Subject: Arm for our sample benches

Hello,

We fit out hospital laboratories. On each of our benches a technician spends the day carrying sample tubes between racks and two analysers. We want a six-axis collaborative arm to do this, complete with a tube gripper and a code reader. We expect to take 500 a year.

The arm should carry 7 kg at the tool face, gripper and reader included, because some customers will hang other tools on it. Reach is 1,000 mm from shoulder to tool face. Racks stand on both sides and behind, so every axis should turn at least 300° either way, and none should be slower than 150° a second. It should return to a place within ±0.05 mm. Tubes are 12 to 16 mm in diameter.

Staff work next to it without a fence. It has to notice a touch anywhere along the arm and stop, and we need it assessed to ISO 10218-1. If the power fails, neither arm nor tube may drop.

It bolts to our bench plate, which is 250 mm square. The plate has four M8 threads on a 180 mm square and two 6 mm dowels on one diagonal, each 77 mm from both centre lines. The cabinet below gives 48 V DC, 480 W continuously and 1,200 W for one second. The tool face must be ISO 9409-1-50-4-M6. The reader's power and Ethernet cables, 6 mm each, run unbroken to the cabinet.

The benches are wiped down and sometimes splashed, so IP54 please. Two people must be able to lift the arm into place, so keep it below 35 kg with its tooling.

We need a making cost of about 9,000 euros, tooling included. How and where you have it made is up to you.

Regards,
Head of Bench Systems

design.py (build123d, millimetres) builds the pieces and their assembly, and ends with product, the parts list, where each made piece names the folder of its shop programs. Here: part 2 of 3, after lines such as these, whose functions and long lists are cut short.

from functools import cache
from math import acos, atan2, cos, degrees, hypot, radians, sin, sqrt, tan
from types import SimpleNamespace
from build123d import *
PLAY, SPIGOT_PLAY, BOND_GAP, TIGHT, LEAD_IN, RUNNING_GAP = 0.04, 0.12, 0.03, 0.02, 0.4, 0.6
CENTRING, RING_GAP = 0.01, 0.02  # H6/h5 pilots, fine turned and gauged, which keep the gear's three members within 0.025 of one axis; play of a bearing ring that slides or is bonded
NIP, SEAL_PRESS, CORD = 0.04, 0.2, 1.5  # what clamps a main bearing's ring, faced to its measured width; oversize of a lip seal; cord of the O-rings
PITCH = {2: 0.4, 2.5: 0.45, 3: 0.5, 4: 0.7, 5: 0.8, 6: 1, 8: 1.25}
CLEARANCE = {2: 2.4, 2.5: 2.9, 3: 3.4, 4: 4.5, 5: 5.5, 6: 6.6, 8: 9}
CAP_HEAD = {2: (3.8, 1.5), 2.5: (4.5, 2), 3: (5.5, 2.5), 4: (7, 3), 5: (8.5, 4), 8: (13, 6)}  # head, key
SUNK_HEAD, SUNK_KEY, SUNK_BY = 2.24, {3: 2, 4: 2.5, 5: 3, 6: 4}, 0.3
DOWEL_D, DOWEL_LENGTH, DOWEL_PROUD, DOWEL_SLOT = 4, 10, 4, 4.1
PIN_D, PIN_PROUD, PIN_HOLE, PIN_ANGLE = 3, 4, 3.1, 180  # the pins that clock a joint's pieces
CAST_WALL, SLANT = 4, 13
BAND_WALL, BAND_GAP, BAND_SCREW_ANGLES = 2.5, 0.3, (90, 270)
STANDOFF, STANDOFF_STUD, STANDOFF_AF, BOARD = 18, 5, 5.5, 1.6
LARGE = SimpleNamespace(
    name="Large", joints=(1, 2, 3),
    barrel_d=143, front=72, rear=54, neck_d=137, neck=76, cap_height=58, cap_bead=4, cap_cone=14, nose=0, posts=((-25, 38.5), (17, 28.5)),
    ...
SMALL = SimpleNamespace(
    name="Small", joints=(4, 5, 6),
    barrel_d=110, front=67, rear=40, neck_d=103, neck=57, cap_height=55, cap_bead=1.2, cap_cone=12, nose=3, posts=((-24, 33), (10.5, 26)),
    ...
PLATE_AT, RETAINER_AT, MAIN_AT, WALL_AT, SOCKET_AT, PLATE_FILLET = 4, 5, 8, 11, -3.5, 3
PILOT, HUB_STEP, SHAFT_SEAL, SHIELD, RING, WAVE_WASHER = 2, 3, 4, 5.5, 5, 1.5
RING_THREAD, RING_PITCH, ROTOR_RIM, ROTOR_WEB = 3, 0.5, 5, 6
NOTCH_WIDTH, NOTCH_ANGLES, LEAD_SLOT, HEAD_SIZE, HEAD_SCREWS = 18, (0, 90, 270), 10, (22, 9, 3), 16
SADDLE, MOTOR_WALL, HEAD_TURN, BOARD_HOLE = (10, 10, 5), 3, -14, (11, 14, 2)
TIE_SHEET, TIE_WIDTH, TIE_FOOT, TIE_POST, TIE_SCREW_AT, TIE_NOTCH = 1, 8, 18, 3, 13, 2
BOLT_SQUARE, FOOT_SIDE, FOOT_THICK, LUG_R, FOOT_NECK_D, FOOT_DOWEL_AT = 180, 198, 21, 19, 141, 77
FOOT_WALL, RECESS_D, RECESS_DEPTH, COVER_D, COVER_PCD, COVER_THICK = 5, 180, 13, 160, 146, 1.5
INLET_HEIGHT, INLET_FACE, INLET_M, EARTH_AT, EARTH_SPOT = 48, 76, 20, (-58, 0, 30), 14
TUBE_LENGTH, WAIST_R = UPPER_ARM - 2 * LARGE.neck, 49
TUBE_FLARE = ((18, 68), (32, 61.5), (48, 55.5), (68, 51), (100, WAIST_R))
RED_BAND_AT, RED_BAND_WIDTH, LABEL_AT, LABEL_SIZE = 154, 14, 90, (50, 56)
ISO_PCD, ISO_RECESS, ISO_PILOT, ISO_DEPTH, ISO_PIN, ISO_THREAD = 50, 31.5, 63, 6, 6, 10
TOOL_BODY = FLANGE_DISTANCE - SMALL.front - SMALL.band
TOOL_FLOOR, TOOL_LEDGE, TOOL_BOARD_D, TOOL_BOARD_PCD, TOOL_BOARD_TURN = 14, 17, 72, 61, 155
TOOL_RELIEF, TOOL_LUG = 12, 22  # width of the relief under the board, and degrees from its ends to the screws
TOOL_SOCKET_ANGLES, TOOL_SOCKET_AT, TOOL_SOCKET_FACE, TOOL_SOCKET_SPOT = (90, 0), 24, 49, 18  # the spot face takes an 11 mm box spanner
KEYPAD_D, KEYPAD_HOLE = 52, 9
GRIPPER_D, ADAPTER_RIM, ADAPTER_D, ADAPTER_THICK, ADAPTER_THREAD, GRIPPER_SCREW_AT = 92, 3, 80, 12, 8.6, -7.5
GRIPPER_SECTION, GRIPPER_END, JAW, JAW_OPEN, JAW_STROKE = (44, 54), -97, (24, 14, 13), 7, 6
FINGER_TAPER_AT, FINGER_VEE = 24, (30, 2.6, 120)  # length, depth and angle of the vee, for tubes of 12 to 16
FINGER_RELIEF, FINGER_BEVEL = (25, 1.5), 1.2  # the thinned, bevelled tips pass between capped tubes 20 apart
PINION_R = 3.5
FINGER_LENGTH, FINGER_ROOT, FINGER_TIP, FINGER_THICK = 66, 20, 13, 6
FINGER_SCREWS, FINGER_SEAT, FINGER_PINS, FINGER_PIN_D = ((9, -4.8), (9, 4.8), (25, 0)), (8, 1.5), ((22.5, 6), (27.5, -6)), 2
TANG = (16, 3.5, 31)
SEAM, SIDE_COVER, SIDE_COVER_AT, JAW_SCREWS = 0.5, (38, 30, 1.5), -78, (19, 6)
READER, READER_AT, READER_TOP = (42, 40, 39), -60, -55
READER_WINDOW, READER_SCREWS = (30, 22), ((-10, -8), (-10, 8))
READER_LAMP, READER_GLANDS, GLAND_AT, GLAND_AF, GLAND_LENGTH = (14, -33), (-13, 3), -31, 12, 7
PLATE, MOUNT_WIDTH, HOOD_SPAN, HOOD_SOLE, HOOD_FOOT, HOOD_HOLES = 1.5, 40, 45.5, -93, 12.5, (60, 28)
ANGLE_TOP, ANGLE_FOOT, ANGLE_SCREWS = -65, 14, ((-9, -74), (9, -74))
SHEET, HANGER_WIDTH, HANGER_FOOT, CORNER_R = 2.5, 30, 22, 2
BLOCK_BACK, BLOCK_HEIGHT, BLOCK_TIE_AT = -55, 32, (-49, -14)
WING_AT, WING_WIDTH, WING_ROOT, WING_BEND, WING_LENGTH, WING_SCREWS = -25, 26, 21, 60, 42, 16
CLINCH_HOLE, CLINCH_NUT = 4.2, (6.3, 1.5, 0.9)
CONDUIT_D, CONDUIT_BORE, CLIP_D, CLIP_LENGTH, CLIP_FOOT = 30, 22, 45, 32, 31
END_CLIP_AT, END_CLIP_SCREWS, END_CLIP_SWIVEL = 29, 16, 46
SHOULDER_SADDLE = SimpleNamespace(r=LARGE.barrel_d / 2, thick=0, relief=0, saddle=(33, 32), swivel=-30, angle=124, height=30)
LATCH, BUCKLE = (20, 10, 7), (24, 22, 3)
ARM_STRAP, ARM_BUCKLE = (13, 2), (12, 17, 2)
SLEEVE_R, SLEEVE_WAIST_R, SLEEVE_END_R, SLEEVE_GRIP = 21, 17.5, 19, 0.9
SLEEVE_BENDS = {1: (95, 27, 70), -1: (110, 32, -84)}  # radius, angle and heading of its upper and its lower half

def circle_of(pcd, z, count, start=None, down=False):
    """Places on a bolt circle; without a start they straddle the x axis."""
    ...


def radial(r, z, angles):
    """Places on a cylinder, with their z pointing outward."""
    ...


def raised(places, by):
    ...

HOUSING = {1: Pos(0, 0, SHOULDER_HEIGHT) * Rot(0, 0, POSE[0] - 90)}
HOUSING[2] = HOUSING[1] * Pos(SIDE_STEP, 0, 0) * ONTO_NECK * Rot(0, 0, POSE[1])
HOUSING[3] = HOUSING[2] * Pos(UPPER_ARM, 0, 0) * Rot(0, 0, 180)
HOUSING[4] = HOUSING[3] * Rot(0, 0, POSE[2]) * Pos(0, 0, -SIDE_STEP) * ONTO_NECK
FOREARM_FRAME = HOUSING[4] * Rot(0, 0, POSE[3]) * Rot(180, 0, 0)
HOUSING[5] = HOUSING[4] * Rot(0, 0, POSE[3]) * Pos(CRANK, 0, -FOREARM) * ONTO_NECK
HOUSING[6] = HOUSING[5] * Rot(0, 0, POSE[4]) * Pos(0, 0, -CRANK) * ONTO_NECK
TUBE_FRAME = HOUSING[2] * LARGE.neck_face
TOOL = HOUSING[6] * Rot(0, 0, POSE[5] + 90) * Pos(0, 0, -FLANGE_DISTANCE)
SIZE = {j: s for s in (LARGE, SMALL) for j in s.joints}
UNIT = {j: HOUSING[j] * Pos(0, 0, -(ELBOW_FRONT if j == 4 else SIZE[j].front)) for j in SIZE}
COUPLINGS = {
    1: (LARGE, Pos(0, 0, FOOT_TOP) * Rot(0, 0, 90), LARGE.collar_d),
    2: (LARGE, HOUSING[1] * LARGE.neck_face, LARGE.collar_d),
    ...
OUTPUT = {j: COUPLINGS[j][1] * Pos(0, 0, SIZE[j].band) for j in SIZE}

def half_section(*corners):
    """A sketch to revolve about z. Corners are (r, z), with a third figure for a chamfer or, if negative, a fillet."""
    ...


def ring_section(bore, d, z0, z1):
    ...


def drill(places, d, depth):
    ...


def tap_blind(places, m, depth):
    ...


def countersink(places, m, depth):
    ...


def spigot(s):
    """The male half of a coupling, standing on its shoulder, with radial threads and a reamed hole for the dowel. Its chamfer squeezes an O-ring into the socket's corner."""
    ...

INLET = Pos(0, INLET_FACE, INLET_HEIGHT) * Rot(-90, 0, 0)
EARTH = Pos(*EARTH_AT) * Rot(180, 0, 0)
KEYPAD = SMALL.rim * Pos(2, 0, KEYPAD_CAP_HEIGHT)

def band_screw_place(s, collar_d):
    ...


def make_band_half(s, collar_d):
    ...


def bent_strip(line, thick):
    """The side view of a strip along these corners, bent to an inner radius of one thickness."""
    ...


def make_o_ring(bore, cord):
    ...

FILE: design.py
def make_encoder_ring(s, bore, lip=False):
    """Its hub has a pilot and a fine thread, and two holes for a pin key."""
    with BuildPart() as part:
        revolve(ring_section(bore, s.ring_d, 0, RING), Axis.Z)
        revolve(ring_section(bore + 5, s.ring_d - 6, 0, RING - 1.5), Axis.Z, mode=Mode.SUBTRACT)
        drill(circle_of((bore + s.ring_d - 1) / 2, RING, 2), 2, RING)
        if lip:  # seats on the tube's end and keeps the liner in
            revolve(half_section((s.tube_bore / 2 - 1, RING - 1), (bore / 2, RING - 1), (bore / 2, RING), (s.tube_bore / 2 - 1, RING, -0.8)), Axis.Z)
    return part.part


def make_read_head():
    length, width, foot = HEAD_SIZE
    with BuildPart() as part:
        with BuildSketch():
            RectangleRounded(length, width, 2)
        extrude(amount=foot)
        with BuildSketch():
            with Locations((0, 1.5)):
                Rectangle(10, width - 3)
        extrude(amount=PILOT + 2 * RING + 2)
        drill([Pos(side * HEAD_SCREWS / 2, 0, foot) for side in (1, -1)], CLEARANCE[2], foot)
    return part.part


def make_strain_gauges(s):
    """Four gauges on a flexible strip round the sensor's web, with a pad for the lead."""
    d, top = s.sensor_bore + 2 * s.web + 0.1, s.web_at + s.sensor[1] - 0.5
    with BuildPart() as part:
        revolve(ring_section(d, d + 0.6, top - 1, top), Axis.Z)
        for angle, thick in ((0, 0.3), (90, 0.3), (180, 0.3), (270, 2)):
            revolve(ring_section(d, d + 2 * thick, s.web_at + 2, top).rotate(Axis.Z, angle - 4), Axis.Z, 8)
    return part.part


def make_tie_saddle():
    length, width, high = SADDLE
    with BuildPart() as part:
        Box(length, width, high, align=(Align.CENTER, Align.CENTER, Align.MIN))
        with Locations((0, 0, high / 2)):
            Box(4, width, 2, mode=Mode.SUBTRACT)
    return part.part


# ======== Standard parts
def hex_socket(key, top, depth):
    with BuildSketch(Plane.XY.offset(top)) as hexagon:
        RegularPolygon(key / 2, 6, major_radius=False)
    extrude(hexagon.sketch, -depth, mode=Mode.SUBTRACT)


@cache
def make_cap_screw(m, length):
    head, key = CAP_HEAD[m]
    with BuildPart() as part:
        revolve(half_section((0, -length), (m / 2, -length, m / 10), (m / 2, 0), (head / 2, 0), (head / 2, m, m / 10), (0, m)), Axis.Z)
        hex_socket(key, m, 0.55 * m)
    return part.part


@cache
def make_sunk_screw(m, length):
    head = SUNK_HEAD * m / 2
    with BuildPart() as part:
        revolve(half_section((0, -length), (m / 2, -length, m / 10), (m / 2, m / 2 - head), (head, 0), (0, 0)), Axis.Z)
        hex_socket(SUNK_KEY[m], 0, 0.44 * m)
    return part.part


@cache
def make_button_screw():
    with BuildPart() as part:
        revolve(half_section((0, -6), (1.5, -6, 0.3), (1.5, 0), (2.85, 0), (2.85, 0.25), (2.2, 1.1), (1.2, 1.65), (0, 1.65)), Axis.Z)
        hex_socket(2, 1.65, 1)
    return part.part


@cache
def make_nut():
    with BuildPart() as part:
        with BuildSketch():
            RegularPolygon(STANDOFF_AF / 2, 6, major_radius=False)
            Circle(1.5, mode=Mode.SUBTRACT)
        extrude(amount=2.4)
    return part.part


@cache
def make_dowel(d, length):
    with BuildPart() as part:
        revolve(half_section((0, 0), (d / 2, 0, d / 10), (d / 2, length, d / 10), (0, length)), Axis.Z)
    return part.part


@cache
def make_standoff():
    with BuildPart() as part:
        with BuildSketch():
            RegularPolygon(STANDOFF_AF / 2, 6, major_radius=False)
        extrude(amount=STANDOFF)
        Cylinder(1.5, STANDOFF_STUD, align=(Align.CENTER, Align.CENTER, Align.MAX))
        drill([Pos(0, 0, STANDOFF)], 3, 8)
    return part.part


def make_panel_socket(m, thread, af, d, length):
    """A round socket that screws into a wall: its thread points to -z."""
    with BuildPart() as part:
        with BuildSketch():
            RegularPolygon(af / 2, 6, major_radius=False)
        extrude(amount=length / 4)
        revolve(half_section((0, -thread), (m / 2, -thread), (m / 2, 0), (d / 2, 0.5), (d / 2, length, LEAD_IN), (0, length)), Axis.Z)
        drill([Pos(0, 0, length)], 0.8 * d, 0.6 * length)
    return part.part


# ======== Wrist end and tool
ISO_HOLES = circle_of(ISO_PCD, 0, 4, down=True)
ISO_PIN_HOLE = circle_of(ISO_PCD, 0, 1, 0, down=True)
TOOL_SOCKETS = radial(TOOL_SOCKET_FACE, TOOL_SOCKET_AT, TOOL_SOCKET_ANGLES)
TOOL_TIE = Pos(0, 0, TOOL_LEDGE + BOARD) * Rot(0, 0, -90)
GRIPPER_SCREW_ANGLES = (0, 90, 270, 180)  # the last also holds the reader's hanger


def make_tool_flange():
    """ISO 9409-1-50-4-M6, with room for the tool board, which touches only two lugs."""
    r, bore = SMALL.neck_d / 2, SMALL.spigot_bore / 2
    with BuildPart() as part:
        revolve(half_section((0, ISO_DEPTH), (ISO_RECESS / 2, ISO_DEPTH), (ISO_RECESS / 2, 0, LEAD_IN), (ISO_PILOT / 2, 0, LEAD_IN), (ISO_PILOT / 2, ISO_DEPTH),
                             (GRIPPER_D / 2, ISO_DEPTH), (r, TOOL_LEDGE), (r, TOOL_BODY, LEAD_IN), (bore, TOOL_BODY), (bore, TOOL_LEDGE),
                             (bore - 10, TOOL_LEDGE), (bore - 10, TOOL_FLOOR), (0, TOOL_FLOOR)), Axis.Z)
        add(Pos(0, 0, TOOL_BODY) * spigot(SMALL))
        with BuildSketch(Plane.XY.offset(TOOL_FLOOR)):
            for start in (TOOL_BOARD_TURN, TOOL_BOARD_TURN + 180):
                SlotArc(Edge.make_circle(TOOL_BOARD_PCD / 2, start_angle=start + TOOL_LUG, end_angle=start + 180 - TOOL_LUG), TOOL_RELIEF)
            for side in (1, -1):
                Rectangle(TOOL_BOARD_PCD, TOOL_RELIEF, rotation=TOOL_BOARD_TURN + side * TOOL_LUG)
        extrude(amount=TOOL_LEDGE - TOOL_FLOOR, mode=Mode.SUBTRACT)
        tap_blind(ISO_HOLES, 6, ISO_THREAD)
        drill(ISO_PIN_HOLE, ISO_PIN, 7)
        tap_blind(circle_of(TOOL_BOARD_PCD, TOOL_LEDGE, 2, TOOL_BOARD_TURN), 4, 8)
        drill(raised(TOOL_SOCKETS, 4), TOOL_SOCKET_SPOT, 4)
        drill(TOOL_SOCKETS, 8, 14)
    return part.part


def make_tool_board():
    with BuildPart() as part:
        revolve(ring_section(0, TOOL_BOARD_D, 0, BOARD), Axis.Z)
        drill(circle_of(TOOL_BOARD_PCD, BOARD, 2, TOOL_BOARD_TURN), 4.3, BOARD)
        drill([Pos(0, -TIE_SCREW_AT, BOARD)], 3.2, BOARD)
    return part.part


def make_keypad():
    with BuildPart() as part:
        revolve(ring_section(0, KEYPAD_D, 0, 1), Axis.Z)
        with BuildSketch():
            with Locations((13, 0)):
                SlotOverall(24, 13, rotation=90)
            with Locations((-4, 17), (-4, -17)):
                Circle(7)
        extrude(amount=3.5)
        fillet(part.edges().group_by(Axis.Z)[-1], 1)
    return part.part


def make_gripper_adapter():
    pilot, r = (ISO_RECESS - PLAY) / 2, (ADAPTER_D - PLAY) / 2
    with BuildPart() as part:
        revolve(half_section((10, -ADAPTER_THICK), (r, -ADAPTER_THICK, LEAD_IN), (r, -ADAPTER_RIM), (GRIPPER_D / 2, -ADAPTER_RIM), (GRIPPER_D / 2, 0, LEAD_IN),
                             (pilot, 0), (pilot, ISO_DEPTH - 2, LEAD_IN), (10, ISO_DEPTH - 2)), Axis.Z)
        countersink([p * Pos(0, 0, ADAPTER_THICK) for p in ISO_HOLES], 6, ADAPTER_THICK)
        drill([p * Pos(0, 0, ADAPTER_THICK) for p in ISO_PIN_HOLE], ISO_PIN - TIGHT, ADAPTER_THICK)
        tap_blind(radial(r, GRIPPER_SCREW_AT, GRIPPER_SCREW_ANGLES), 4, ADAPTER_THREAD)
    return part.part


def make_gripper_body():
    width, depth = GRIPPER_SECTION
    r = GRIPPER_D / 2
    with BuildPart() as part:
        revolve(half_section((0, -52), (r - 24, -52), (r, -32, -22), (r, -ADAPTER_RIM), (0, -ADAPTER_RIM)), Axis.Z)
        for z, more in ((GRIPPER_END, 0), (-64, 0), (-30, 12)):
            with BuildSketch(Plane.XY.offset(z)):
                RectangleRounded(width + more, depth + (z - GRIPPER_END) / 7, 7)
        loft(ruled=True)
        with BuildSketch(Plane.YZ):  # seam between the two shells
            add(Plane.YZ.to_local_coords(part.part.intersect(Plane.YZ * Face.make_rect(200, 400)).face()))
            offset(amount=-SEAM, mode=Mode.SUBTRACT)
        extrude(amount=SEAM / 2, both=True, mode=Mode.SUBTRACT)
        with BuildSketch(Plane.YZ.offset(width / 2)):
            with Locations((0, SIDE_COVER_AT)):
                RectangleRounded(*SIDE_COVER[:2], 6)
        extrude(amount=SIDE_COVER[2], taper=30)
        drill([Pos(0, 0, 0)], ADAPTER_D, ADAPTER_THICK + 0.5)
        countersink(radial(r - SUNK_BY, GRIPPER_SCREW_AT, GRIPPER_SCREW_ANGLES), 4, 7)
        drill([Pos(-width / 2, y, z) * Rot(0, -90, 0) for y, z in ANGLE_SCREWS], 4, 8)
        drill([Pos(0, 0, GRIPPER_END + 18)], 4.05, 12)
        for across, low, high in ((12.1, 0, 3), (20.1, 2.95, 8.05)):  # T-slot of the jaws
            with Locations((0, 0, GRIPPER_END + low)):
                Box(across, 2 * (JAW_OPEN + JAW_STROKE / 2 + JAW[1]), high - low, align=(Align.CENTER, Align.CENTER, Align.MIN), mode=Mode.SUBTRACT)
    return part.part


def on_finger(points, depth):
    """Places on a jaw, this deep under its finger's back."""
    return [FINGER_PLACE * Pos(*p, depth) * Rot(180, 0, 0) for p in points]


def make_gripper_jaw():
    """Slide, rack and the tang with two pins that takes a finger; the finger's inner face is y = 0, the gripper's end z = 0."""
    width, length, high = JAW
    with BuildPart() as part:
        for across, low, top in ((20, 3, 8), (12, -0.1, 3), (width, -high, -0.1)):
            with Locations((0, 0, low)):
                Box(across, length, top - low, align=(Align.CENTER, Align.MIN, Align.MIN))
        with Locations((PINION_R + 0.1, 0, 3.5)):
            Box(3, JAW_OPEN + 4, 4, align=(Align.MIN, Align.MAX, Align.MIN))
        with Locations((0.1 - PINION_R, 0, 3.3)):
            Box(3.4, 4, 5, align=(Align.MAX, Align.MIN, Align.MIN), mode=Mode.SUBTRACT)
        with Locations((0, 0, -1)):
            Box(*TANG[:2], high - 1 + TANG[2], align=(Align.CENTER, Align.MAX, Align.MAX))
        drill(on_finger(FINGER_SCREWS, FINGER_THICK), 4, TANG[1])
        with Locations(*on_finger(FINGER_PINS, FINGER_THICK / 2)):
            Cylinder((FINGER_PIN_D - RING_GAP) / 2, FINGER_THICK)
        heads = [Pos(0, length, -high / 2) * Rot(-90, 0, 0) * p for p in GridLocations(*JAW_SCREWS, 2, 2).local_locations]
        with Locations(*heads):  # screws of the slide's end plate
            Cylinder(1.8, 1.2)
        drill(raised(heads, 0.6), 1.5, 1)
    return part.part


def make_gripper_pinion():
    with BuildPart() as part:
        revolve(half_section((0, 3.5), (PINION_R, 3.5), (PINION_R, 8), (2, 8), (2, 17.9), (0, 17.9)), Axis.Z)
    return part.part


BEVEL_LENGTH = FINGER_RELIEF[0] - 4
BEVEL_SPREAD = (FINGER_TIP + (FINGER_ROOT - FINGER_TIP) * BEVEL_LENGTH / (FINGER_LENGTH - FINGER_TAPER_AT)) / 2
FINGER_EDGE = [(FINGER_LENGTH - BEVEL_LENGTH, BEVEL_SPREAD), (FINGER_LENGTH, FINGER_TIP / 2), (FINGER_LENGTH, -FINGER_TIP / 2), (FINGER_LENGTH - BEVEL_LENGTH, -BEVEL_SPREAD)]


def make_finger():
    """Lies on its back; the vee at the tip centres a sample tube."""
    length, deep, angle = FINGER_VEE
    half = deep * tan(radians(angle / 2))
    with BuildPart() as part:
        with BuildSketch():
            Polygon((0, -FINGER_ROOT / 2), (FINGER_TAPER_AT, -FINGER_ROOT / 2), (FINGER_LENGTH, -FINGER_TIP / 2),
                    (FINGER_LENGTH, FINGER_TIP / 2), (FINGER_TAPER_AT, FINGER_ROOT / 2), (0, FINGER_ROOT / 2), align=None)
        extrude(amount=FINGER_THICK)
        with Locations((FINGER_LENGTH, 0, 0)):
            Box(FINGER_RELIEF[0], FINGER_ROOT, FINGER_RELIEF[1], align=(Align.MAX, Align.CENTER, Align.MIN), mode=Mode.SUBTRACT)
        with Locations(*[(*p, FINGER_RELIEF[1] + FINGER_BEVEL) for p in FINGER_EDGE[::3]]):  # the bevel runs out in the cutter's cone
            Cone(FINGER_BEVEL, 0, FINGER_BEVEL, align=(Align.CENTER, Align.CENTER, Align.MAX), mode=Mode.SUBTRACT)
        for a, b in zip(FINGER_EDGE, FINGER_EDGE[1:]):
            along = Vector(b) - Vector(a)
            with BuildSketch(Plane((*a, FINGER_RELIEF[1]), x_dir=(0, 0, 1), z_dir=along)):
                RegularPolygon(FINGER_BEVEL, 4)
            extrude(amount=along.length, mode=Mode.SUBTRACT)
        with Locations(*[Pos(*p) * Rot(180, 0, 0) for p in FINGER_SCREWS]):
            CounterBoreHole(CLEARANCE[4] / 2, FINGER_SEAT[0] / 2, FINGER_SEAT[1], FINGER_THICK)
        drill([Pos(*p, FINGER_THICK) for p in FINGER_PINS], FINGER_PIN_D, FINGER_THICK)
        with BuildSketch(Plane.YZ.offset(FINGER_LENGTH - length)):  # vee
            Polygon((0, FINGER_THICK - deep), (half, FINGER_THICK), (-half, FINGER_THICK), align=None)
        extrude(amount=length, mode=Mode.SUBTRACT)
        with Locations((FINGER_LENGTH - length, 0, FINGER_THICK)):
            Cone(0, half, deep, align=(Align.CENTER, Align.CENTER, Align.MAX), mode=Mode.SUBTRACT)
    return part.part


HOOD_TOP, ANGLE_BACK, HANGER_WEB = READER_TOP + PLATE, -(GRIPPER_SECTION[0] + PLATE) / 2, BLOCK_BACK - SHEET / 2
HOOD_SIDE = ((HOOD_SPAN / 2, HOOD_TOP - PLATE / 2), (HOOD_SPAN / 2, HOOD_SOLE + PLATE / 2), (HOOD_SPAN / 2 + HOOD_FOOT, HOOD_SOLE + PLATE / 2))
HOOD_LINE = [(READER_AT - x, z) for x, z in HOOD_SIDE[::-1]] + [(READER_AT + x, z) for x, z in HOOD_SIDE]
ANGLE_LINE = ((ANGLE_BACK - ANGLE_FOOT, HOOD_SOLE - PLATE / 2), (ANGLE_BACK, HOOD_SOLE - PLATE / 2), (ANGLE_BACK, ANGLE_TOP))
HANGER_LINE = ((HANGER_WEB - HANGER_FOOT, HOOD_TOP + SHEET / 2), (HANGER_WEB, HOOD_TOP + SHEET / 2), (HANGER_WEB, 0))
WING_LINE = ((-HANGER_WIDTH / 2, 0), (WING_ROOT, 0), (WING_ROOT + WING_LENGTH * cos(radians(WING_BEND)), WING_LENGTH * sin(radians(WING_BEND))))
READER_PLACE = Pos(READER_AT, 0, READER_TOP)
WING_PLACE = Pos(HANGER_WEB - SHEET, 0, WING_AT) * Rot(0, -90, 0) * Rot(0, 0, 90)
END_CLIP_PLACE = Pos(WING_ROOT, 0, 0) * Rot(0, -WING_BEND, 0) * Pos(END_CLIP_AT, 0, -SHEET / 2) * Rot(0, 0, END_CLIP_SWIVEL) * Rot(180, 0, 0)
GLANDS = [Pos(x, -READER[1] / 2, GLAND_AT) * Rot(90, 0, 0) for x in READER_GLANDS]
READER_HOLES = [READER_PLACE * Pos(*p, PLATE + SHEET) for p in READER_SCREWS]
ANGLE_HOLES = [Pos(ANGLE_BACK - PLATE / 2, y, z) * Rot(0, -90, 0) for y, z in ANGLE_SCREWS]
HOOD_NUTS = [Pos(READER_AT + x * HOOD_HOLES[0] / 2, y * HOOD_HOLES[1] / 2, HOOD_SOLE + PLATE) for x in (1, -1) for y in (1, -1)]
HOOD_SCREWS = [p * Pos(0, 0, -2 * PLATE) * Rot(180, 0, 0) for p in HOOD_NUTS[:2]]
HANGER_HOLE = radial(SHEET - BLOCK_BACK, GRIPPER_SCREW_AT, GRIPPER_SCREW_ANGLES)[-1]
WING_HOLES = [Pos(side * WING_SCREWS / 2, 0, SHEET / 2) for side in (1, -1)]
BLOCK_HOLES = [WING_PLACE * p for p in raised(WING_HOLES, -2 * SHEET)]
BLOCK_SADDLE = Pos(BLOCK_TIE_AT[0], -MOUNT_WIDTH / 2, BLOCK_TIE_AT[1]) * Rot(90, 0, 0) * Rot(0, 0, 90)
END_CLIP_HOLES = [END_CLIP_PLACE * Pos(0, side * END_CLIP_SCREWS / 2, -SHEET) * Rot(180, 0, 0) for side in (1, -1)]


def bent_plate(line, thick, width):
    """A strip of the reader's mount, with the corners of both ends rounded."""
    with BuildPart() as part:
        extrude(bent_strip(line, thick), width / 2, both=True)
        ends = [part.faces().sort_by(lambda face: (face.center() - (x, 0, z)).length)[0] for x, z in (line[0], line[-1])]
        fillet([edge for end in ends for edge in end.edges().group_by(SortBy.LENGTH)[0]], CORNER_R)
    return part.part


def make_reader_hood():
    """Both feet have pressed-in nuts, of the hardened kind for stainless sheet; those of the outer foot are spare."""
    with BuildPart() as part:
        add(bent_plate(HOOD_LINE, PLATE, MOUNT_WIDTH))
        drill(raised(READER_HOLES, -SHEET), CLEARANCE[4], PLATE)
        drill(HOOD_NUTS, CLINCH_HOLE, PLATE)
    return part.part


def make_reader_angle():
    with BuildPart() as part:
        add(bent_plate(ANGLE_LINE, PLATE, MOUNT_WIDTH))
        drill(ANGLE_HOLES, CLEARANCE[4], PLATE)
        drill(HOOD_SCREWS, CLEARANCE[3], PLATE)
    return part.part


def make_reader_hanger():
    with BuildPart() as part:
        add(bent_plate(HANGER_LINE, SHEET, HANGER_WIDTH))
        drill([*READER_HOLES, *raised(BLOCK_HOLES, SHEET), HANGER_HOLE], CLEARANCE[4], SHEET)
    return part.part


def make_conduit_wing():
    with BuildPart() as part:
        add(bent_plate(WING_LINE, SHEET, WING_WIDTH))
        drill(WING_HOLES + END_CLIP_HOLES, CLEARANCE[4], SHEET)
    return part.part


def make_hanger_block():
    """Its hollow lies on the gripper's round top, which keeps it from turning on its screw."""
    with BuildPart() as part:
        with BuildSketch(Plane.XY.offset(-ADAPTER_RIM)):
            Rectangle(-BLOCK_BACK, MOUNT_WIDTH, align=(Align.MAX, Align.CENTER))
            Circle(GRIPPER_D / 2, mode=Mode.SUBTRACT)
        extrude(amount=-BLOCK_HEIGHT)
        drill([HANGER_HOLE], CLEARANCE[4], -BLOCK_BACK)
        drill(BLOCK_HOLES, 4, -BLOCK_BACK)
    return part.part


@cache
def make_clinch_nut():
    d, high, shank = CLINCH_NUT
    with BuildPart() as part:
        revolve(half_section((1.5, -shank), (CLINCH_HOLE / 2, -shank), (CLINCH_HOLE / 2, 0), (d / 2, 0), (d / 2, high), (1.5, high)), Axis.Z)
    return part.part


def make_code_reader():
    """Hangs by its top and looks down past the fingers."""
    width, depth, high = READER
    with BuildPart() as part:
        Box(*READER, align=(Align.CENTER, Align.CENTER, Align.MAX))
        fillet(part.edges(), 2)
        with BuildSketch(Plane.XY.offset(-high)):
            RectangleRounded(*READER_WINDOW, 3)
        extrude(amount=1.5, mode=Mode.SUBTRACT)
        with BuildSketch(*[Plane(p) for p in GLANDS]):
            RegularPolygon(GLAND_AF / 2, 6, major_radius=False)
        extrude(amount=GLAND_LENGTH / 2)
        with Locations(*GLANDS):
            Cone(GLAND_AF / 2, GLAND_AF / 2 - 1.5, GLAND_LENGTH, align=(Align.CENTER, Align.CENTER, Align.MIN))
        drill([Pos(READER_LAMP[0], -depth / 2, READER_LAMP[1]) * Rot(90, 0, 0)], 3, 0.5)
        drill([Pos(*p) for p in READER_SCREWS], 4, 8)
    return part.part


def make_angled_plug():
    with BuildPart() as part:
        revolve(half_section((0, -4), (4, -4), (4, 0), (5.5, 0), (5.5, 8), (4.5, 8), (4.5, 19, -2), (0, 19)), Axis.Z)
        with Locations(Pos(0, 0, 14) * Rot(0, 90, 0)):
            Cone(4, 3, 18, align=(Align.CENTER, Align.CENTER, Align.MIN))
    return part.part


# ======== Conduit holders, band and label
def make_conduit_clip(screwed=False):
    """A block with a latched lid for the conduit, which runs along x, on a swivel foot."""
    with BuildPart() as part:
        with BuildSketch(Plane.YZ):
            with Locations((0, CLIP_FOOT)):
                RectangleRounded(CLIP_D, CLIP_D, 15)
        extrude(amount=CLIP_LENGTH / 2, both=True)
        fillet(part.edges().filter_by(Plane.YZ), 2)
        with BuildSketch(Plane(Pos(0, 0, CLIP_FOOT) * Rot(-50, 0, 0))):
            RectangleRounded(*LATCH[:2], 3)
        extrude(amount=CLIP_D / 2 + LATCH[2])
        revolve(half_section((0, 0), (15, 0), (15, 3), (13, 3), (13, 4), (15, 4), (12, 14), (0, 14)), Axis.Z)
        r, end = CONDUIT_D / 2 + 0.5, CLIP_LENGTH / 2
        bore = half_section((0, -end), (r + 1, -end), (r, 1 - end), (r, end - 1), (r + 1, end), (0, end))
        revolve(Pos(0, 0, CLIP_FOOT) * Rot(0, -90, 0) * bore, Axis((0, 0, CLIP_FOOT), (1, 0, 0)), mode=Mode.SUBTRACT)
        with Locations(*[(0, side * CLIP_D / 2, CLIP_FOOT) for side in (1, -1)]):
            Box(CLIP_LENGTH, 2 * SEAM, SEAM, mode=Mode.SUBTRACT)
        if screwed:
            drill([Pos(0, side * END_CLIP_SCREWS / 2, 0) * Rot(180, 0, 0) for side in (1, -1)], 4, 7.5)
    return part.part


def clip_place(h):
    return radial(h.r + h.thick + 3, 0, [0])[0] * Rot(0, 0, h.swivel)


def make_conduit_holder(h):
    """A clip on a saddle, which is strapped or bonded to its link."""
    with BuildPart() as part:
        with BuildSketch(Plane.YZ.offset(h.r + h.thick + 3)):
            SlotOverall(*h.saddle, rotation=90)
        extrude(amount=-h.thick - 6)
        Cylinder(h.r + h.relief, 2 * h.saddle[0], mode=Mode.SUBTRACT)
        if h.thick:
            Cylinder(h.r + h.thick, h.width, mode=Mode.SUBTRACT)
        add(clip_place(h) * make_conduit_clip())
    return part.part


def make_strap(h):
    with BuildPart() as part:
        revolve(half_section((h.r, -h.width / 2), (h.r + h.thick, -h.width / 2, 0.6), (h.r + h.thick, h.width / 2, 0.6), (h.r, h.width / 2)), Axis.Z)
        with Locations(Rot(0, 0, h.tail_angle) * Pos(h.r + h.thick, 0, 0)):
            Box(2, h.tail, h.width - 5, align=(Align.CENTER, Align.MIN, Align.CENTER))
        (length, width, high), back = BUCKLE, h.r + h.thick
        buckle = half_section((h.r + 1, -width / 2), (back + high, -width / 2, 1), (back + high, width / 2, 1), (h.r + 1, width / 2))
        revolve(buckle.rotate(Axis.Z, h.buckle_angle - degrees(length / back) / 2), Axis.Z, degrees(length / back))
    return part.part


SLEEVE_AT = WAIST_R + SLEEVE_R


def in_sleeve(half, share):
    """A place on the sleeve's middle line, this share of the way round the bend of its upper (1) or lower (-1) half."""
    r, angle, heading = SLEEVE_BENDS[half]
    return Pos(SLEEVE_AT, 0, half * ARM_STRAP[0] / 2) * Rot(0, 0, heading) * Pos(r, 0, 0) * Rot(0, half * share * angle, 0) * Pos(-r, 0, 0)


def make_conduit_sleeve():
    """A padded wrap that keeps the conduit off the paint. The strap draws in its waist; above it the closing flap lies along the tube while the conduit turns away."""
    bore = CONDUIT_D / 2 + 0.5
    with BuildPart() as part:
        for half, (bend_r, angle, _) in SLEEVE_BENDS.items():
            for share, r in ((0, SLEEVE_WAIST_R + 1), (0.3, SLEEVE_R - 0.8), (0.65, SLEEVE_R), (1, SLEEVE_END_R)):
                flap = bend_r * (1 - cos(radians(share * angle))) * (half > 0)
                with BuildSketch(Plane(in_sleeve(half, share) * Pos(-flap / 2, 0, 0))):
                    Ellipse(r + flap / 2, r) if half > 0 else Circle(r)
            loft()
            with BuildSketch(Plane(in_sleeve(half, 0))):
                Circle(bore)
            revolve(axis=Axis((0, 0, 0), (0, half, 0)).located(in_sleeve(half, 0) * Pos(bend_r, 0, 0)), revolution_arc=1.2 * angle, mode=Mode.SUBTRACT)
        with BuildSketch(Pos(SLEEVE_AT, 0, 0)):
            Circle(SLEEVE_WAIST_R)
            Circle(bore, mode=Mode.SUBTRACT)
        extrude(amount=ARM_STRAP[0] / 2, both=True)
    return part.part


def make_arm_strap():
    """Runs round the tube and the sleeve's waist, with its buckle on the straight between them."""
    (width, thick), slant = ARM_STRAP, degrees(acos((WAIST_R - SLEEVE_WAIST_R) / SLEEVE_AT))
    on_tube, on_sleeve = ([(x + r * cos(radians(slant)), side * r * sin(radians(slant))) for side in (1, -1)] for x, r in ((0, WAIST_R), (SLEEVE_AT, SLEEVE_WAIST_R)))
    with BuildPart() as part:
        with BuildSketch():
            with BuildLine():
                ThreePointArc(on_tube[0], (-WAIST_R, 0), on_tube[1])
                ThreePointArc(on_sleeve[0], (SLEEVE_AT + SLEEVE_WAIST_R, 0), on_sleeve[1])
                straights = [Line(on_tube[0], on_sleeve[0]), Line(on_tube[1], on_sleeve[1])]
            inside = make_face()
            offset(amount=thick)
            add(inside, mode=Mode.SUBTRACT)
        extrude(amount=width / 2, both=True)
        with BuildSketch(Plane(Pos(straights[1] @ 0.6) * radial(thick, 0, [-slant])[0])):
            RectangleRounded(*ARM_BUCKLE[:2], 2, rotation=90)
        extrude(amount=ARM_BUCKLE[2])
    return part.part


def make_strip(r, thick, width):
    with BuildPart() as part:
        revolve(ring_section(2 * r, 2 * (r + thick), -width / 2, width / 2), Axis.Z)
    return part.part


def make_rating_label():
    """Its lower end follows the tube's flare."""
    (wide, high), foil = LABEL_SIZE, 0.3
    back = ((WAIST_R + 0.2, 0), (WAIST_R, TUBE_FLARE[-1][0] - LABEL_AT), (WAIST_R, high))
    with BuildPart() as part:
        revolve(half_section(*back, *[(r + foil, z) for r, z in back[::-1]]), Axis.Z, degrees(wide / WAIST_R))
        fillet(part.edges().group_by(SortBy.LENGTH)[0], 2)
    return part.part


# ======== Where the fittings sit
RED_BAND = TUBE_FRAME * Pos(0, 0, RED_BAND_AT)
LABEL = TUBE_FRAME * Pos(0, 0, LABEL_AT) * Rot(0, 0, 85)
ARM_HOLDER = TUBE_FRAME * Pos(0, 0, RED_BAND_AT + RED_BAND_WIDTH) * Rot(0, 0, -40)
FOREARM_HOLDER = FOREARM_FRAME * Pos(22, 0, 146) * Rot(0, 29, 0) * Rot(0, 0, -95)
SHOULDER_HOLDER = HOUSING[1] * Pos(0, 0, SHOULDER_SADDLE.height) * Rot(0, 0, SHOULDER_SADDLE.angle)
FOOT_SADDLE = radial(FOOT_NECK_D / 2 - FOOT_WALL + 0.8, INLET_HEIGHT, [270])[0] * Rot(0, 178.4, 0)  # on the drafted wall, opposite the inlet
GRIPPER_PLUG = TOOL * TOOL_SOCKETS[0] * Pos(0, 0, 8)
TUBE_SADDLE = TUBE_FRAME * Pos(0.3 + CAST_WALL - WAIST_R, 0, TUBE_LENGTH / 2) * Rot(0, 90, 0)
JAWS = [TOOL * Rot(0, 0, turn) * Pos(0, JAW_OPEN, GRIPPER_END) for turn in (0, 180)]
FINGER_PLACE = Location(Plane((0, FINGER_THICK, -JAW[2]), x_dir=(0, 0, -1), z_dir=(0, -1, 0)))
BANDS = {"Foot band": (1,), "Large joint ring": (2, 3), "Upper arm band": ("tube foot", "tube head"), "Forearm band": (4, "forearm head"), "Small joint ring": (5, 6)}
COUPLING_SCREWS = {"Large coupling screw": (5, 14, (1, 2, 3)), "Upper arm screw": (5, 12, ("tube foot", "tube head")), "Small coupling screw": (4, 10, (4, "forearm head", 5, 6))}
GEARS = {"Shoulder": (1, 2), "Elbow": (3,), "Wrist": (4, 5, 6)}
RATIO, SPEED = {1: 120, 2: 120, 3: 100, 4: 100, 5: 100, 6: 100}, {1: 180, 2: 180, 3: 234, 4: 240, 5: 240, 6: 240}
MOTOR_TORQUE, EFFICIENCY = {"Large": (1.88, 3.5), "Small": (0.38, 0.85)}, 0.8  # N m, rated and peak
MOTOR_AMPS, MOTOR_EMF = {"Large": (15, 29), "Small": (4, 9)}, {"Large": 10.7, "Small": 8.1}  # A rms, rated and peak; V peak between phases at 1000 rpm


def fit(s, kind, piece, joints=None):
    """The copies of one piece in all joint units of a size."""
    frames = OUTPUT if kind in ("output flange", "output hub", "hub pin", "flexspline", "flexspline screw") else UNIT
    return [frames[j] * place * piece for j in joints or s.joints for place in s.at.get(kind, [Pos()])]


def band_places(name):
    return [COUPLINGS[c][1] * Rot(0, 0, a - 90) for c in BANDS[name] for a in BAND_SCREW_ANGLES]


def band(name):
    s, _, collar_d = COUPLINGS[BANDS[name][0]]
    half = make_band_half(s, collar_d)
    return [place * half for place in band_places(name)]


def band_screws():
    return [place * band_screw_place(*COUPLINGS[at[0]][::2]) * make_sunk_screw(3, 6) for name, at in BANDS.items() for place in band_places(name)]


def coupling_screws(name):
    m, length, at = COUPLING_SCREWS[name]
    return [frame * p * make_sunk_screw(m, length) for s, frame, d in map(COUPLINGS.get, at) for p in radial(d / 2 - SUNK_BY, s.coupling_at, s.coupling_angles)]


def coupling_o_rings(s):
    ring = make_o_ring(s.spigot_d - 2 * CORD, CORD)
    return [frame * Pos(0, 0, s.band + SOCKET_AT - 0.4 * CORD) * ring for size, frame, _ in COUPLINGS.values() if size is s]


def coupling_dowels():
    return [frame * radial(s.spigot_d / 2 + DOWEL_PROUD - DOWEL_LENGTH, s.coupling_at, [0])[0] * make_dowel(DOWEL_D, DOWEL_LENGTH) for s, frame, _ in COUPLINGS.values()]


def point(frame, x=0, y=0, z=0):
    return [round(v, 3) for v in (frame * Pos(x, y, z)).position]


def way(frame, x=0, y=0, z=0):
    return [round(v, 6) for v in ((frame * Pos(x, y, z)).position - frame.position).normalized()]


def numbered(name, count, before=0):
    return [f"{name}-{before + k + 1}" for k in range(count)]

def of(j, *kinds):
    """The names of the copies of these kinds in joint j."""
    names = []
    for kind in kinds:
        s, count = SIZE[j], len(SIZE[j].at.get(kind, [0]))
        in_gear = kind in ("circular spline", "flexspline", "wave generator")
        family, joints = next(item for item in GEARS.items() if j in item[1]) if in_gear else (s.name, s.joints)
        names += numbered(f"{family} {kind}", count, joints.index(j) * count)
    return names


def one(j, kind):
    return of(j, kind)[0]


def coupling_copies(c):
    """Screws, O-ring, dowel, band halves and band screws of a coupling."""
    s = COUPLINGS[c][0]
    alike = [key for key, value in COUPLINGS.items() if value[0] is s]
    name = next(name for name, at in BANDS.items() if c in at)
    screw, before = next((screw, at.index(c)) for screw, (_, _, at) in COUPLING_SCREWS.items() if c in at)
    return SimpleNamespace(screws=numbered(screw, s.coupling_n, before * s.coupling_n), o_ring=numbered(f"{s.name} coupling O-ring", 1, alike.index(c)),
                           dowel=[f"Coupling dowel-{list(COUPLINGS).index(c) + 1}"], halves=numbered(name, 2, 2 * BANDS[name].index(c)),
                           band_screws=numbered("Band screw", 2, 2 * [key for at in BANDS.values() for key in at].index(c)))


# ======== Bill of materials, bodies, joins and order
AXES = {1: "base", 2: "shoulder", 3: "elbow", 4: "forearm roll", 5: "wrist bend", 6: "tool roll"}
LINKS = ("foot", "shoulder housing", "upper arm", "elbow housing", "forearm", "wrist housing", "flange")
HOUSING_LINK, OUTPUT_LINK = {1: 1, 2: 2, 3: 2, 4: 3, 5: 4, 6: 5}, {1: 0, 2: 1, 3: 3, 4: 4, 5: 5, 6: 6, "tube foot": 2, "tube head": 2, "forearm head": 4}
SHELLS = {1: ("Large housing-1", "Large cap gasket-1", "Large cap-1"), 2: ("Large housing-2", "Large cap gasket-2", "Large cap-2"),
          3: ("Large housing-3", "Large cap gasket-3", "Large cap-3"), 4: ("Elbow housing-1", "Elbow lid gasket-1", "Elbow lid-1"),
          5: ("Wrist housing-1", "Small cap gasket-1", "Small cap-1"), 6: ("Wrist housing-2", "Small cap gasket-2", "Keypad cap-1")}
SPIGOT_OF = {1: "Foot-1", 2: SHELLS[1][0], 3: SHELLS[4][0], "tube foot": SHELLS[2][0], "tube head": SHELLS[3][0], 4: "Forearm-1",
             "forearm head": SHELLS[5][0], 5: SHELLS[6][0], 6: "Tool flange-1"}
TIE_SADDLE = ("cable tie saddle 10x10, bonded", "PA6", "white plastic", 1)


def made(name, material, finish, folder=None):
    return {name: {"folder": folder or name.lower().replace(" ", "_"), "material": material, "finish": finish}}


def bought(name, what, material=None, finish=None, grams=None, **more):
    return {name: {key: value for key, value in dict(bought=what, material=material, finish=finish, grams=grams, **more).items() if value}}


def threads(places, m, depth, male=False, pitch=None):
    return [{"male": male, "d": m, "pitch": pitch or PITCH[m], "from": point(p), "to": point(p, z=-depth)} for p in places]


def unit_pieces(s):
    n, pick = s.name, lambda large, small: large if s is LARGE else small
    size = lambda figures: "x".join(f"{v:g}" for v in figures)
    motor = (f"frameless servo motor {s.stator_d}x{s.stack}, 18 slots, 16 poles, 48 V {MOTOR_AMPS[n][0]} A rms, {MOTOR_TORQUE[n][0]} Nm, "
             f"back EMF {MOTOR_EMF[n]} Vpk/krpm, with a 10k thermistor in the winding")
    hub_thread = lambda d, z: threads([Pos(0, 0, z)], d, RING_THREAD, pitch=RING_PITCH)
    pieces = {
        **made(f"{n} tie bracket", "stainless steel 304", "black paint", "tie_bracket"), **bought(f"{n} tie screw", "ISO7380 M3x6"), **bought(f"{n} tie nut", "ISO4032 M3"),
        **made(f"{n} output flange", "aluminium 7075-T6", "grey anodised"), **made(f"{n} output hub", "aluminium 7075-T6", "aluminium"),
        **made(f"{n} torque sensor", "aluminium 7075-T6", "aluminium"), **made(f"{n} bearing retainer", "aluminium 6061-T6", "aluminium"),
        **made(f"{n} motor housing", "aluminium 6061-T6", "aluminium"), **made(f"{n} end shield", "aluminium 6061-T6", "aluminium"),
        **made(f"{n} rotor shaft", "alloy steel 42CrMo4", "steel"), **made(f"{n} output tube", "stainless steel 304", "stainless steel"),
        **made(f"{n} cable liner", "acetal (POM)", "white plastic"), **made(f"{n} drive board", "FR4", "green"),
        **made(f"{n} cap", "PC-ABS", "white plastic"), **made(f"{n} cap gasket", "foam", "white rubber"),
        **bought(f"{n} stator", motor, "electrical steel M270-35A", "copper", pick(360, 105)),
        **bought(f"{n} rotor", motor, "steel", "dark grey steel", pick(215, 50)),
        **bought(f"{n} output seal", f"radial lip seal {size(s.seal)}", "rubber NBR", "black rubber", pick(12, 6)),
        **bought(f"{n} shaft seal", f"radial lip seal {size((s.land_d, s.front_bearing[1], SHAFT_SEAL))}", "rubber FKM", "black rubber", pick(4, 3)),
        **bought(f"{n} gear O-ring", f"ORING {s.sensor_bore}x{CORD}"), **bought(f"{n} coupling O-ring", f"ORING {s.spigot_d - 2 * CORD:g}x{CORD}"),
        **bought(f"{n} wave washer", f"wave spring washer for a {s.rear_bearing[1]} mm bearing, 3 high free, {pick(50, 30)} N at {WAVE_WASHER}", "spring steel", "steel", pick(0.7, 0.4), flexible=True),
        **bought(f"{n} motor encoder ring", f"magnetic code ring {s.ring_d} on a hub M{s.ring_seat}x{RING_PITCH}, 17 bit absolute", "aluminium", "dark grey steel", pick(14, 8),
                 threads=hub_thread(s.ring_seat, RING)),
        **bought(f"{n} output encoder ring", f"magnetic code ring {s.ring_d} on a hub M{s.tube_d}x{RING_PITCH}, 20 bit absolute", "aluminium", "dark grey steel", pick(16, 9),
                 threads=hub_thread(s.tube_d, RING - 1)),
        **bought(f"{n} encoder read head", f"dual absolute encoder read head for {s.ring_d} mm rings, multi-turn by a Wiegand counter without battery, 3.3 V SSI", "PBT-GF30", "black plastic", 4),
        **bought(f"{n} strain gauges", "strain gauge full bridge 1 kohm on a flexible strip, with a screened lead", "PET", "#c88a28 plastic", 1, flexible=True),
        **bought(f"{n} tie saddle", *TIE_SADDLE),
        **bought(f"{n} retainer screw", f"ISO10642 M{s.retainer_m}x{s.retainer_length}"), **bought(f"{n} flexspline screw", f"ISO4762 M{s.cup_m}x{s.cup_length}"),
        **bought(f"{n} gear screw", f"ISO4762 M{s.gear_m}x{s.gear_length}"), **bought(f"{n} cam screw", f"ISO4762 M{s.wave_m}x{s.wave_length}"),
        **bought(f"{n} shield screw", "ISO4762 M3x12"), **bought(f"{n} brake screw", "ISO4762 M3x12"), **bought(f"{n} read head screw", "ISO4762 M2x8"),
        **bought(f"{n} cap screw", "ISO4762 M3x8", finish="blackened steel"), **bought(f"{n} motor screw", "ISO4762 M3x10"),
        **bought(f"{n} hub pin", f"ISO2338 {PIN_D}x{2 * (HUB_STEP + PIN_PROUD)}"),
    }
    for kind in ("sensor pin", "drive pin", "shield pin"):
        pieces |= bought(f"{n} {kind}", f"ISO2338 {PIN_D}x{2 * PIN_PROUD}")
    for kind, grams in (("brake", pick(230, 75)), ("brake disc", pick(30, 12))):
        pieces |= bought(f"{n} {kind}", f"spring-applied holding brake {s.brake_d}x{s.brake}, {pick(2.5, 0.5)} Nm, 48 V {pick(10, 6)} W", "steel", "blackened steel", grams,
                         threads=threads(circle_of(s.brake_pcd, s.shield_at, 3, 90), 3, 6) if kind == "brake" else None)
    for kind in ("board standoff", "cap standoff"):
        pieces |= bought(f"{n} {kind}", f"hexagon spacer M3x{STANDOFF}, male-female", "steel", "zinc steel", 3,
                         threads=threads([Pos()], 3, STANDOFF_STUD, male=True) + threads([Pos(0, 0, STANDOFF)], 3, 8))
    for ring, share in (("inner", 0.4), ("outer", 0.6)):
        pieces |= bought(f"{n} main bearing {ring} ring", f"crossed roller bearing {pick('RB7013', 'RB4510')} {size(s.main)}", "bearing steel 100Cr6", "steel", share * pick(350, 150))
        pieces |= bought(f"{n} tube bearing {ring} ring", f"ball bearing {pick(6704, 6701)}-2RS {size(s.tube_bearing)}", "bearing steel 100Cr6", "steel", share * pick(6, 3))
        pieces |= bought(f"{n} front bearing {ring} ring", *pick((f"ball bearing 6806 {size(s.front_bearing)}", "bearing steel 100Cr6", "steel", share * 25), ("BEARING 6804",)))
        pieces |= bought(f"{n} rear bearing {ring} ring", f"BEARING {pick(6805, 6803)}")
    return pieces


def gear_pieces():
    # Size, ratio and mass are a catalogue's; flange, bore and hole patterns are the gear maker's version for this joint
    pieces = {}
    for family, (j, *_) in GEARS.items():
        size, masses = (32, (540, 130, 220)) if SIZE[j] is LARGE else (17, (230, 35, 40))
        for kind, grams in zip(("circular spline", "flexspline", "wave generator"), masses):
            pieces |= bought(f"{family} {kind}", f"strain wave reducer set, size {size}, {RATIO[j]}:1", "alloy steel 42CrMo4", "steel", grams)
    return pieces


def body_lists():
    bodies = {link: [] for link in LINKS}
    for j in SIZE:
        bodies[LINKS[HOUSING_LINK[j]]] += [*SHELLS[j], *of(
            j, "torque sensor", "strain gauges", "main bearing outer ring", "bearing retainer", "retainer screw", "output seal", "circular spline", "gear O-ring",
            "motor housing", "gear screw", "shaft seal", "front bearing outer ring", "stator", "tie saddle", "end shield", "shield screw", "wave washer",
            "rear bearing outer ring", "brake", "brake screw", "encoder read head", "read head screw", "board standoff", "drive board", "cap standoff", "cap screw",
            "tie bracket", "tie screw", "tie nut", "motor screw", "sensor pin", "drive pin", "shield pin")]
        bodies[LINKS[OUTPUT_LINK[j]]] += of(j, "output flange", "main bearing inner ring", "output hub", "flexspline", "flexspline screw", "output tube", "cable liner",
                                            "tube bearing inner ring", "output encoder ring", "hub pin")
        bodies[f"{AXES[j]} rotor"] = of(j, "rotor shaft", "rotor", "wave generator", "cam screw", "brake disc", "motor encoder ring", "front bearing inner ring",
                                        "rear bearing inner ring", "tube bearing outer ring")
    for c in COUPLINGS:
        bodies[LINKS[OUTPUT_LINK[c]]] += [name for names in vars(coupling_copies(c)).values() for name in names]
    bodies["foot"] += ["Foot-1"]
    bodies["shoulder housing"] += ["Shoulder conduit holder-1"]
    bodies["upper arm"] += ["Upper arm-1", "Upper arm tie saddle-1", "Red band-1", "Rating label-1", "Upper arm strap-1", "Conduit sleeve-1"]
    bodies["forearm"] += ["Forearm-1", "Strap liner-1", "Forearm strap-1", "Forearm conduit holder-1"]
    bodies["wrist housing"] += ["Keypad-1"]
    for name, count in {"Tool flange": 1, "Tool board": 1, "Tool board screw": 2, "Tool socket": 2, "Gripper plug": 1, "Gripper adapter": 1, "Adapter dowel": 1, "Adapter screw": 4,
                        "Tool tie bracket": 1, "Tool tie screw": 1, "Tool tie nut": 1,
                        "Gripper": 1, "Gripper screw": 3, "Reader angle": 1, "Reader hood": 1, "Hood nut": 4, "Hood screw": 2, "Reader hanger": 1, "Hanger block": 1, "Hanger screw": 1,
                        "Conduit wing": 1, "Wing screw": 2, "Bracket screw": 4, "Code reader": 1, "Reader screw": 2, "Reader tie saddle": 1, "Conduit end clip": 1}.items():
        bodies["flange"] += numbered(name, count)
    bodies["pinion"] = ["Gripper pinion-1"]
    for k in (1, 2):
        bodies[f"finger {k}"] = [f"Gripper jaw-{k}", f"Finger-{k}", *numbered("Finger screw", 3, 3 * k - 3)]
    return bodies


def unit_joins(j):
    pairs = (("output tube", "output flange", "glue"), ("stator", "motor housing", "glue"), ("rotor", "rotor shaft", "glue"), ("shaft seal", "motor housing", "press"),
             ("front bearing outer ring", "motor housing", "glue"), ("front bearing inner ring", "rotor shaft", "press"), ("rear bearing inner ring", "rotor shaft", "press"),
             ("tube bearing outer ring", "rotor shaft", "press"), ("strain gauges", "torque sensor", "glue"), ("tie saddle", "motor housing", "glue"),
             ("sensor pin", "torque sensor", "press"), ("drive pin", "torque sensor", "press"), ("shield pin", "motor housing", "press"), ("hub pin", "output hub", "press"))
    return [[copy, one(j, b), how] for a, b, how in pairs for copy in of(j, a)] + [[one(j, "output seal"), SHELLS[j][0], "press"], [SHELLS[j][1], SHELLS[j][0], "glue"]]


def put(copies, frame=None, travel=40, x=0, y=0, z=0):
    step = {"put": [copies] if isinstance(copies, str) else copies}
    return step if frame is None else {**step, "from": way(frame, x, y, z), "travel": travel}


def joint_order(j):
    """Builds one joint on the bench: end shield, motor, sensor and output first, then all of them into the housing."""
    # The gear is greased, and both faces of the torque sensor get flange sealant; neither is drawn
    front = lambda *kinds, travel=60: put(of(j, *kinds), UNIT[j], travel, z=-1)
    rear = lambda *kinds, travel=170: put(of(j, *kinds), UNIT[j], travel, z=1)
    bearing = lambda kind: (f"{kind} bearing outer ring", f"{kind} bearing inner ring")
    return [
        {"group": f"shield {j}", "steps": [put(of(j, "end shield")), front("wave washer"), front(*bearing("rear")), front("brake", "brake disc"), rear("brake screw", travel=20)]},
        {"group": f"motor {j}", "steps": [
            put(of(j, "motor housing")), rear("shield pin", travel=20), front("shaft seal"), rear(*bearing("front"), travel=70), rear("stator", travel=70), front("rotor shaft", travel=130),
            rear("rotor", travel=80), put(f"@shield {j}", UNIT[j], 50, z=1), rear("shield screw", travel=20), front(*bearing("tube")), front("wave generator"),
            front("cam screw", travel=40), put(of(j, "tie saddle"), UNIT[j], 20, x=1)]},
        {"group": f"sensor {j}", "steps": [put(of(j, "torque sensor")), front("sensor pin", travel=20), rear("drive pin", travel=40), {"put": of(j, "strain gauges"), "in_place": "wound"}]},
        {"group": f"output {j}", "steps": [put(of(j, "output flange")), rear("output tube", travel=30)]},
        {"group": f"hub {j}", "steps": [put(of(j, "output hub")), rear("hub pin", travel=20)]},
        {"group": f"board {j}", "steps": [put(of(j, "drive board")), front("tie screw"), rear("tie bracket", travel=20), rear("tie nut", travel=20)]},
        {"group": f"joint {j}", "steps": [
            put(SHELLS[j][0]), put(f"@sensor {j}", UNIT[j], 150, z=1), front(*bearing("main")), front("bearing retainer"), front("retainer screw"), front("output seal"),
            put(f"@output {j}", UNIT[j], 160, z=-1), put(f"@hub {j}", UNIT[j], 170, z=1), rear("flexspline"), rear("flexspline screw"), rear("circular spline"),
            rear("gear screw"), rear("gear O-ring"), put(f"@motor {j}", UNIT[j], 130, z=1), rear("motor screw"),
            rear("cable liner"), rear("motor encoder ring", travel=40), rear("output encoder ring", travel=40),
            rear("encoder read head", travel=50), rear("read head screw", travel=50), rear("board standoff", travel=50), put(f"@board {j}", UNIT[j], 40, z=1),
            rear("cap standoff", travel=40)]},
    ]


def couple(c, part, moves_off=1):
    """Lays the O-ring on the half that stands, pushes the other half home and drives the radial screws."""
    (s, frame, _), names = COUPLINGS[c], coupling_copies(c)
    return [put(names.o_ring, frame, 40, z=moves_off), put(part, frame, 40, z=moves_off),
            *[put(screw, frame * Rot(0, 0, a), 25, x=1) for screw, a in zip(names.screws, s.coupling_angles)]]


def with_dowel(group, part, c):
    return {"group": group, "steps": [put(part), put(coupling_copies(c).dowel, COUPLINGS[c][1], 20, x=1)]}


def covers_order():
    steps = []
    for c, (_, frame, _) in COUPLINGS.items():
        names = coupling_copies(c)
        for half, screw, a in zip(names.halves, names.band_screws, BAND_SCREW_ANGLES):
            steps += [put(half, frame * Rot(0, 0, a), 80, x=1), put(screw, frame * Rot(0, 0, a), 15, x=1)]
    steps += [{"group": "keypad cap", "steps": [put("Keypad cap-1"), put("Keypad-1", HOUSING[6] * KEYPAD, 20, z=1)]}]
    for j, (_, gasket, cap) in SHELLS.items():
        steps += [put(gasket, UNIT[j], 70, z=1), put("@keypad cap" if j == 6 else cap, UNIT[j], 70, z=1), put(of(j, "cap screw"), UNIT[j], 40, z=1)]
    return steps


def tool_order():
    clip = TOOL * WING_PLACE * END_CLIP_PLACE
    fingers = [step for k, jaw in enumerate(JAWS) for step in (put(f"Finger-{k + 1}", jaw, 30, y=1), put(numbered("Finger screw", 3, 3 * k), jaw, 20, y=1))]
    return [
        {"group": "adapter", "steps": [put("Gripper adapter-1"), put("Adapter dowel-1", TOOL, 20, z=1)]},
        put("@adapter", TOOL, 20, z=-1), put(numbered("Adapter screw", 4), TOOL, 25, z=-1),
        {"group": "gripper", "steps": [put(["Gripper-1", "Gripper pinion-1", *numbered("Gripper jaw", 2)]), *fingers]},
        put("@gripper", TOOL, 20, z=-1), *[put(f"Gripper screw-{k + 1}", TOOL * Rot(0, 0, a), 20, x=1) for k, a in enumerate(GRIPPER_SCREW_ANGLES[:-1])],
        put("Reader angle-1", TOOL, 30, x=-1), put(numbered("Bracket screw", 2), TOOL, 15, x=-1),
        {"group": "wing", "steps": [put("Conduit wing-1"), put("Conduit end clip-1", clip, 20, z=1), put(numbered("Bracket screw", 2, 2), clip, 15, z=-1)]},
        {"group": "reader", "steps": [
            put("Reader hood-1"), put(numbered("Hood nut", 4), TOOL, 45, z=1), put("Code reader-1", TOOL, 45, z=-1), put("Reader hanger-1", TOOL, 20, z=1),
            put(numbered("Reader screw", 2), TOOL, 20, z=1), put("Hanger block-1", TOOL, 20, x=1), put("@wing", TOOL, 30, x=-1), put(numbered("Wing screw", 2), TOOL, 20, x=-1),
            put("Reader tie saddle-1", TOOL, 20, y=-1)]},
        put("@reader", TOOL, 40, x=-1), put("Hanger screw-1", TOOL, 35, x=-1), put(numbered("Hood screw", 2), TOOL, 15, z=-1),
        put("Gripper plug-1", TOOL * TOOL_SOCKETS[0], 20, z=1)]


def assembly_order():
    return [
        put("Foot-1"), put(coupling_copies(1).dowel, COUPLINGS[1][1], 20, x=1), put("Inlet socket-1", INLET, 30, z=1), put("Earth screw-1", EARTH, 40, z=1),
        {"put": ["Foot tie saddle-1"], "path": [[0, 20, 0], [0, 0, -70]]},
        *[step for j in SIZE for step in joint_order(j)],
        *[with_dowel(f"housing {j}", f"@joint {j}", c) for j, c in {1: 2, 2: "tube foot", 3: "tube head", 4: 3, 5: "forearm head", 6: 5}.items()],
        {"group": "upper arm", "steps": [put("Upper arm-1"), put("Upper arm tie saddle-1", TUBE_FRAME, 180, z=1)]},
        with_dowel("forearm", "Forearm-1", 4),
        {"group": "tool board", "steps": [put("Tool board-1"), put("Tool tie screw-1", TOOL, 20, z=-1), put("Tool tie bracket-1", TOOL, 20, z=1), put("Tool tie nut-1", TOOL, 40, z=1)]},
        {"group": "tool flange", "steps": [
            put("Tool flange-1"), put(coupling_copies(6).dowel, COUPLINGS[6][1], 20, x=1), put("@tool board", TOOL, 50, z=1), put(numbered("Tool board screw", 2), TOOL, 50, z=1),
            *[put(f"Tool socket-{k + 1}", TOOL * place, 20, z=1) for k, place in enumerate(TOOL_SOCKETS)]]},
        # The foot lies on its side until the trunk is plugged and tied through its open sole. It is closed sole up, so that the spacers stay in place
        *couple(1, "@housing 1"), put("Foot cover gasket-1", Pos(), 30, z=-1), put(numbered("Foot cover spacer", 4), Pos(), 30, z=-1),
        put("Foot cover-1", Pos(), 30, z=-1), put(numbered("Foot cover screw", 4), Pos(), 30, z=-1),
        *couple(2, "@housing 2"), *couple("tube foot", "@upper arm"), *couple("tube head", "@housing 3", -1), *couple(3, "@housing 4", -1),
        *couple(4, "@forearm", -1), *couple("forearm head", "@housing 5", -1), *couple(5, "@housing 6", -1), *couple(6, "@tool flange", -1),
        *covers_order(), *tool_order(), put("Rating label-1", LABEL * Rot(0, 0, 30), 20, x=1),
        # Band, sleeve, straps and liner are open strips that are laid round arm and conduit; they are drawn as closed rings
        *[{"put": [name], "in_place": "wound"} for name in ("Red band-1", "Conduit sleeve-1", "Upper arm strap-1", "Strap liner-1", "Forearm strap-1")],
        put("Shoulder conduit holder-1", SHOULDER_HOLDER, 20, x=1), put("Forearm conduit holder-1", FOREARM_HOLDER, 20, x=1)]


# ======== Wiring but for the conduit and the reader's cables
# 48 V, 10 A (480 W; 25 A, 1200 W, for a second) comes through the inlet from the controller, which holds the slow 10 A fuse, the brake chopper and the stop button.
# Shoulder and elbow take 1060 W when both lift the payload through the level at full speed; the controller plans moves so that all six stay within the supply.
# The trunk (2 x 48 V, 2 x 0 V, a twisted CAN FD pair, stop channels A and B at 24 V) runs through all hollow shafts, from board to board.
# Each drive board makes 3.3 V 0.3 A for logic, read head and gauges. J3 feeds the motor (15 A, 29 A peak; in the wrist 4 A, 9 A peak), J4 the brake (48 V through
# a 0.5 A fuse), J5 the read head, J6 the gauges, J7 the winding's thermistor. The three small boards are alike, and only the last has the keypad on its J8.
# Stop channel A is the only supply of the gate drivers (12 V, 12 mA a board) and closes the brake's upper switch. Channel B enables the drivers and closes the lower
# switch. Either alone removes the torque and drops the brake; the controller pulses each in turn, and every processor reads back both paths and the brake's coil.
# At a stop the controller slows the arm and sets the brakes before it drops the channels. With a cap off, two buttons held together lift that brake with the motor dead.
# The tool board makes 24 V 1 A for the two tool sockets, which either stop channel cuts, and ends the bus. The code reader has its own 24 V and Ethernet cables in the conduit.
COLOURS = ("red", "black", "yellow", "green", "white", "blue")
TRUNK_COLOURS = ("red", "red", "yellow", "orange", "black", "black", "green", "violet")
LEAD_LENGTHS = {"Large": dict(motor=63, brake=73, thermistor=80, encoder=58, gauge=(88, 60, 29)), "Small": dict(motor=85, brake=68, thermistor=78, encoder=54, gauge=(69, 60, 29))}
TRUNK_LENGTHS = {1: (98, 262, 41), 2: (105, 238, 41), "tube": (105, 222, 105), 3: (100, 248, 41), 4: (100, 510, 41), 5: (100, 192, 41), 6: (12, 150, 45)}
TRUNK_AMPS = {1: 5, 2: 5, "tube": 4, 3: 2.5, 4: 2, 5: 1.2, 6: 0.3}  # in each of the four power wires
BUNDLE_R, GAUGE_CABLE_D, INLET_LEAD = 2.2, 2.2, 30


def end_on(copy, place, by="lead", **more):
    return {"on": copy, "by": by, "at": point(place), "out": way(place, z=1), "row": way(place, y=1), **more}


def plug_on(j, ref, **more):
    return {"board": one(j, "drive board"), "ref": ref, **more}


def lead(name, after, unit, plug, way_round, nets, size, amps, colours=COLOURS):
    return {"name": name, "after": after, "ends": {"unit": unit, "plug": plug}, "runs": [["unit", *way_round, "plug"]],
            "wires": [[net, f"unit.{k}", f"plug.{k}", f"{size} {colours[k - 1]}", amps] for k, net in enumerate(nets, 1)]}
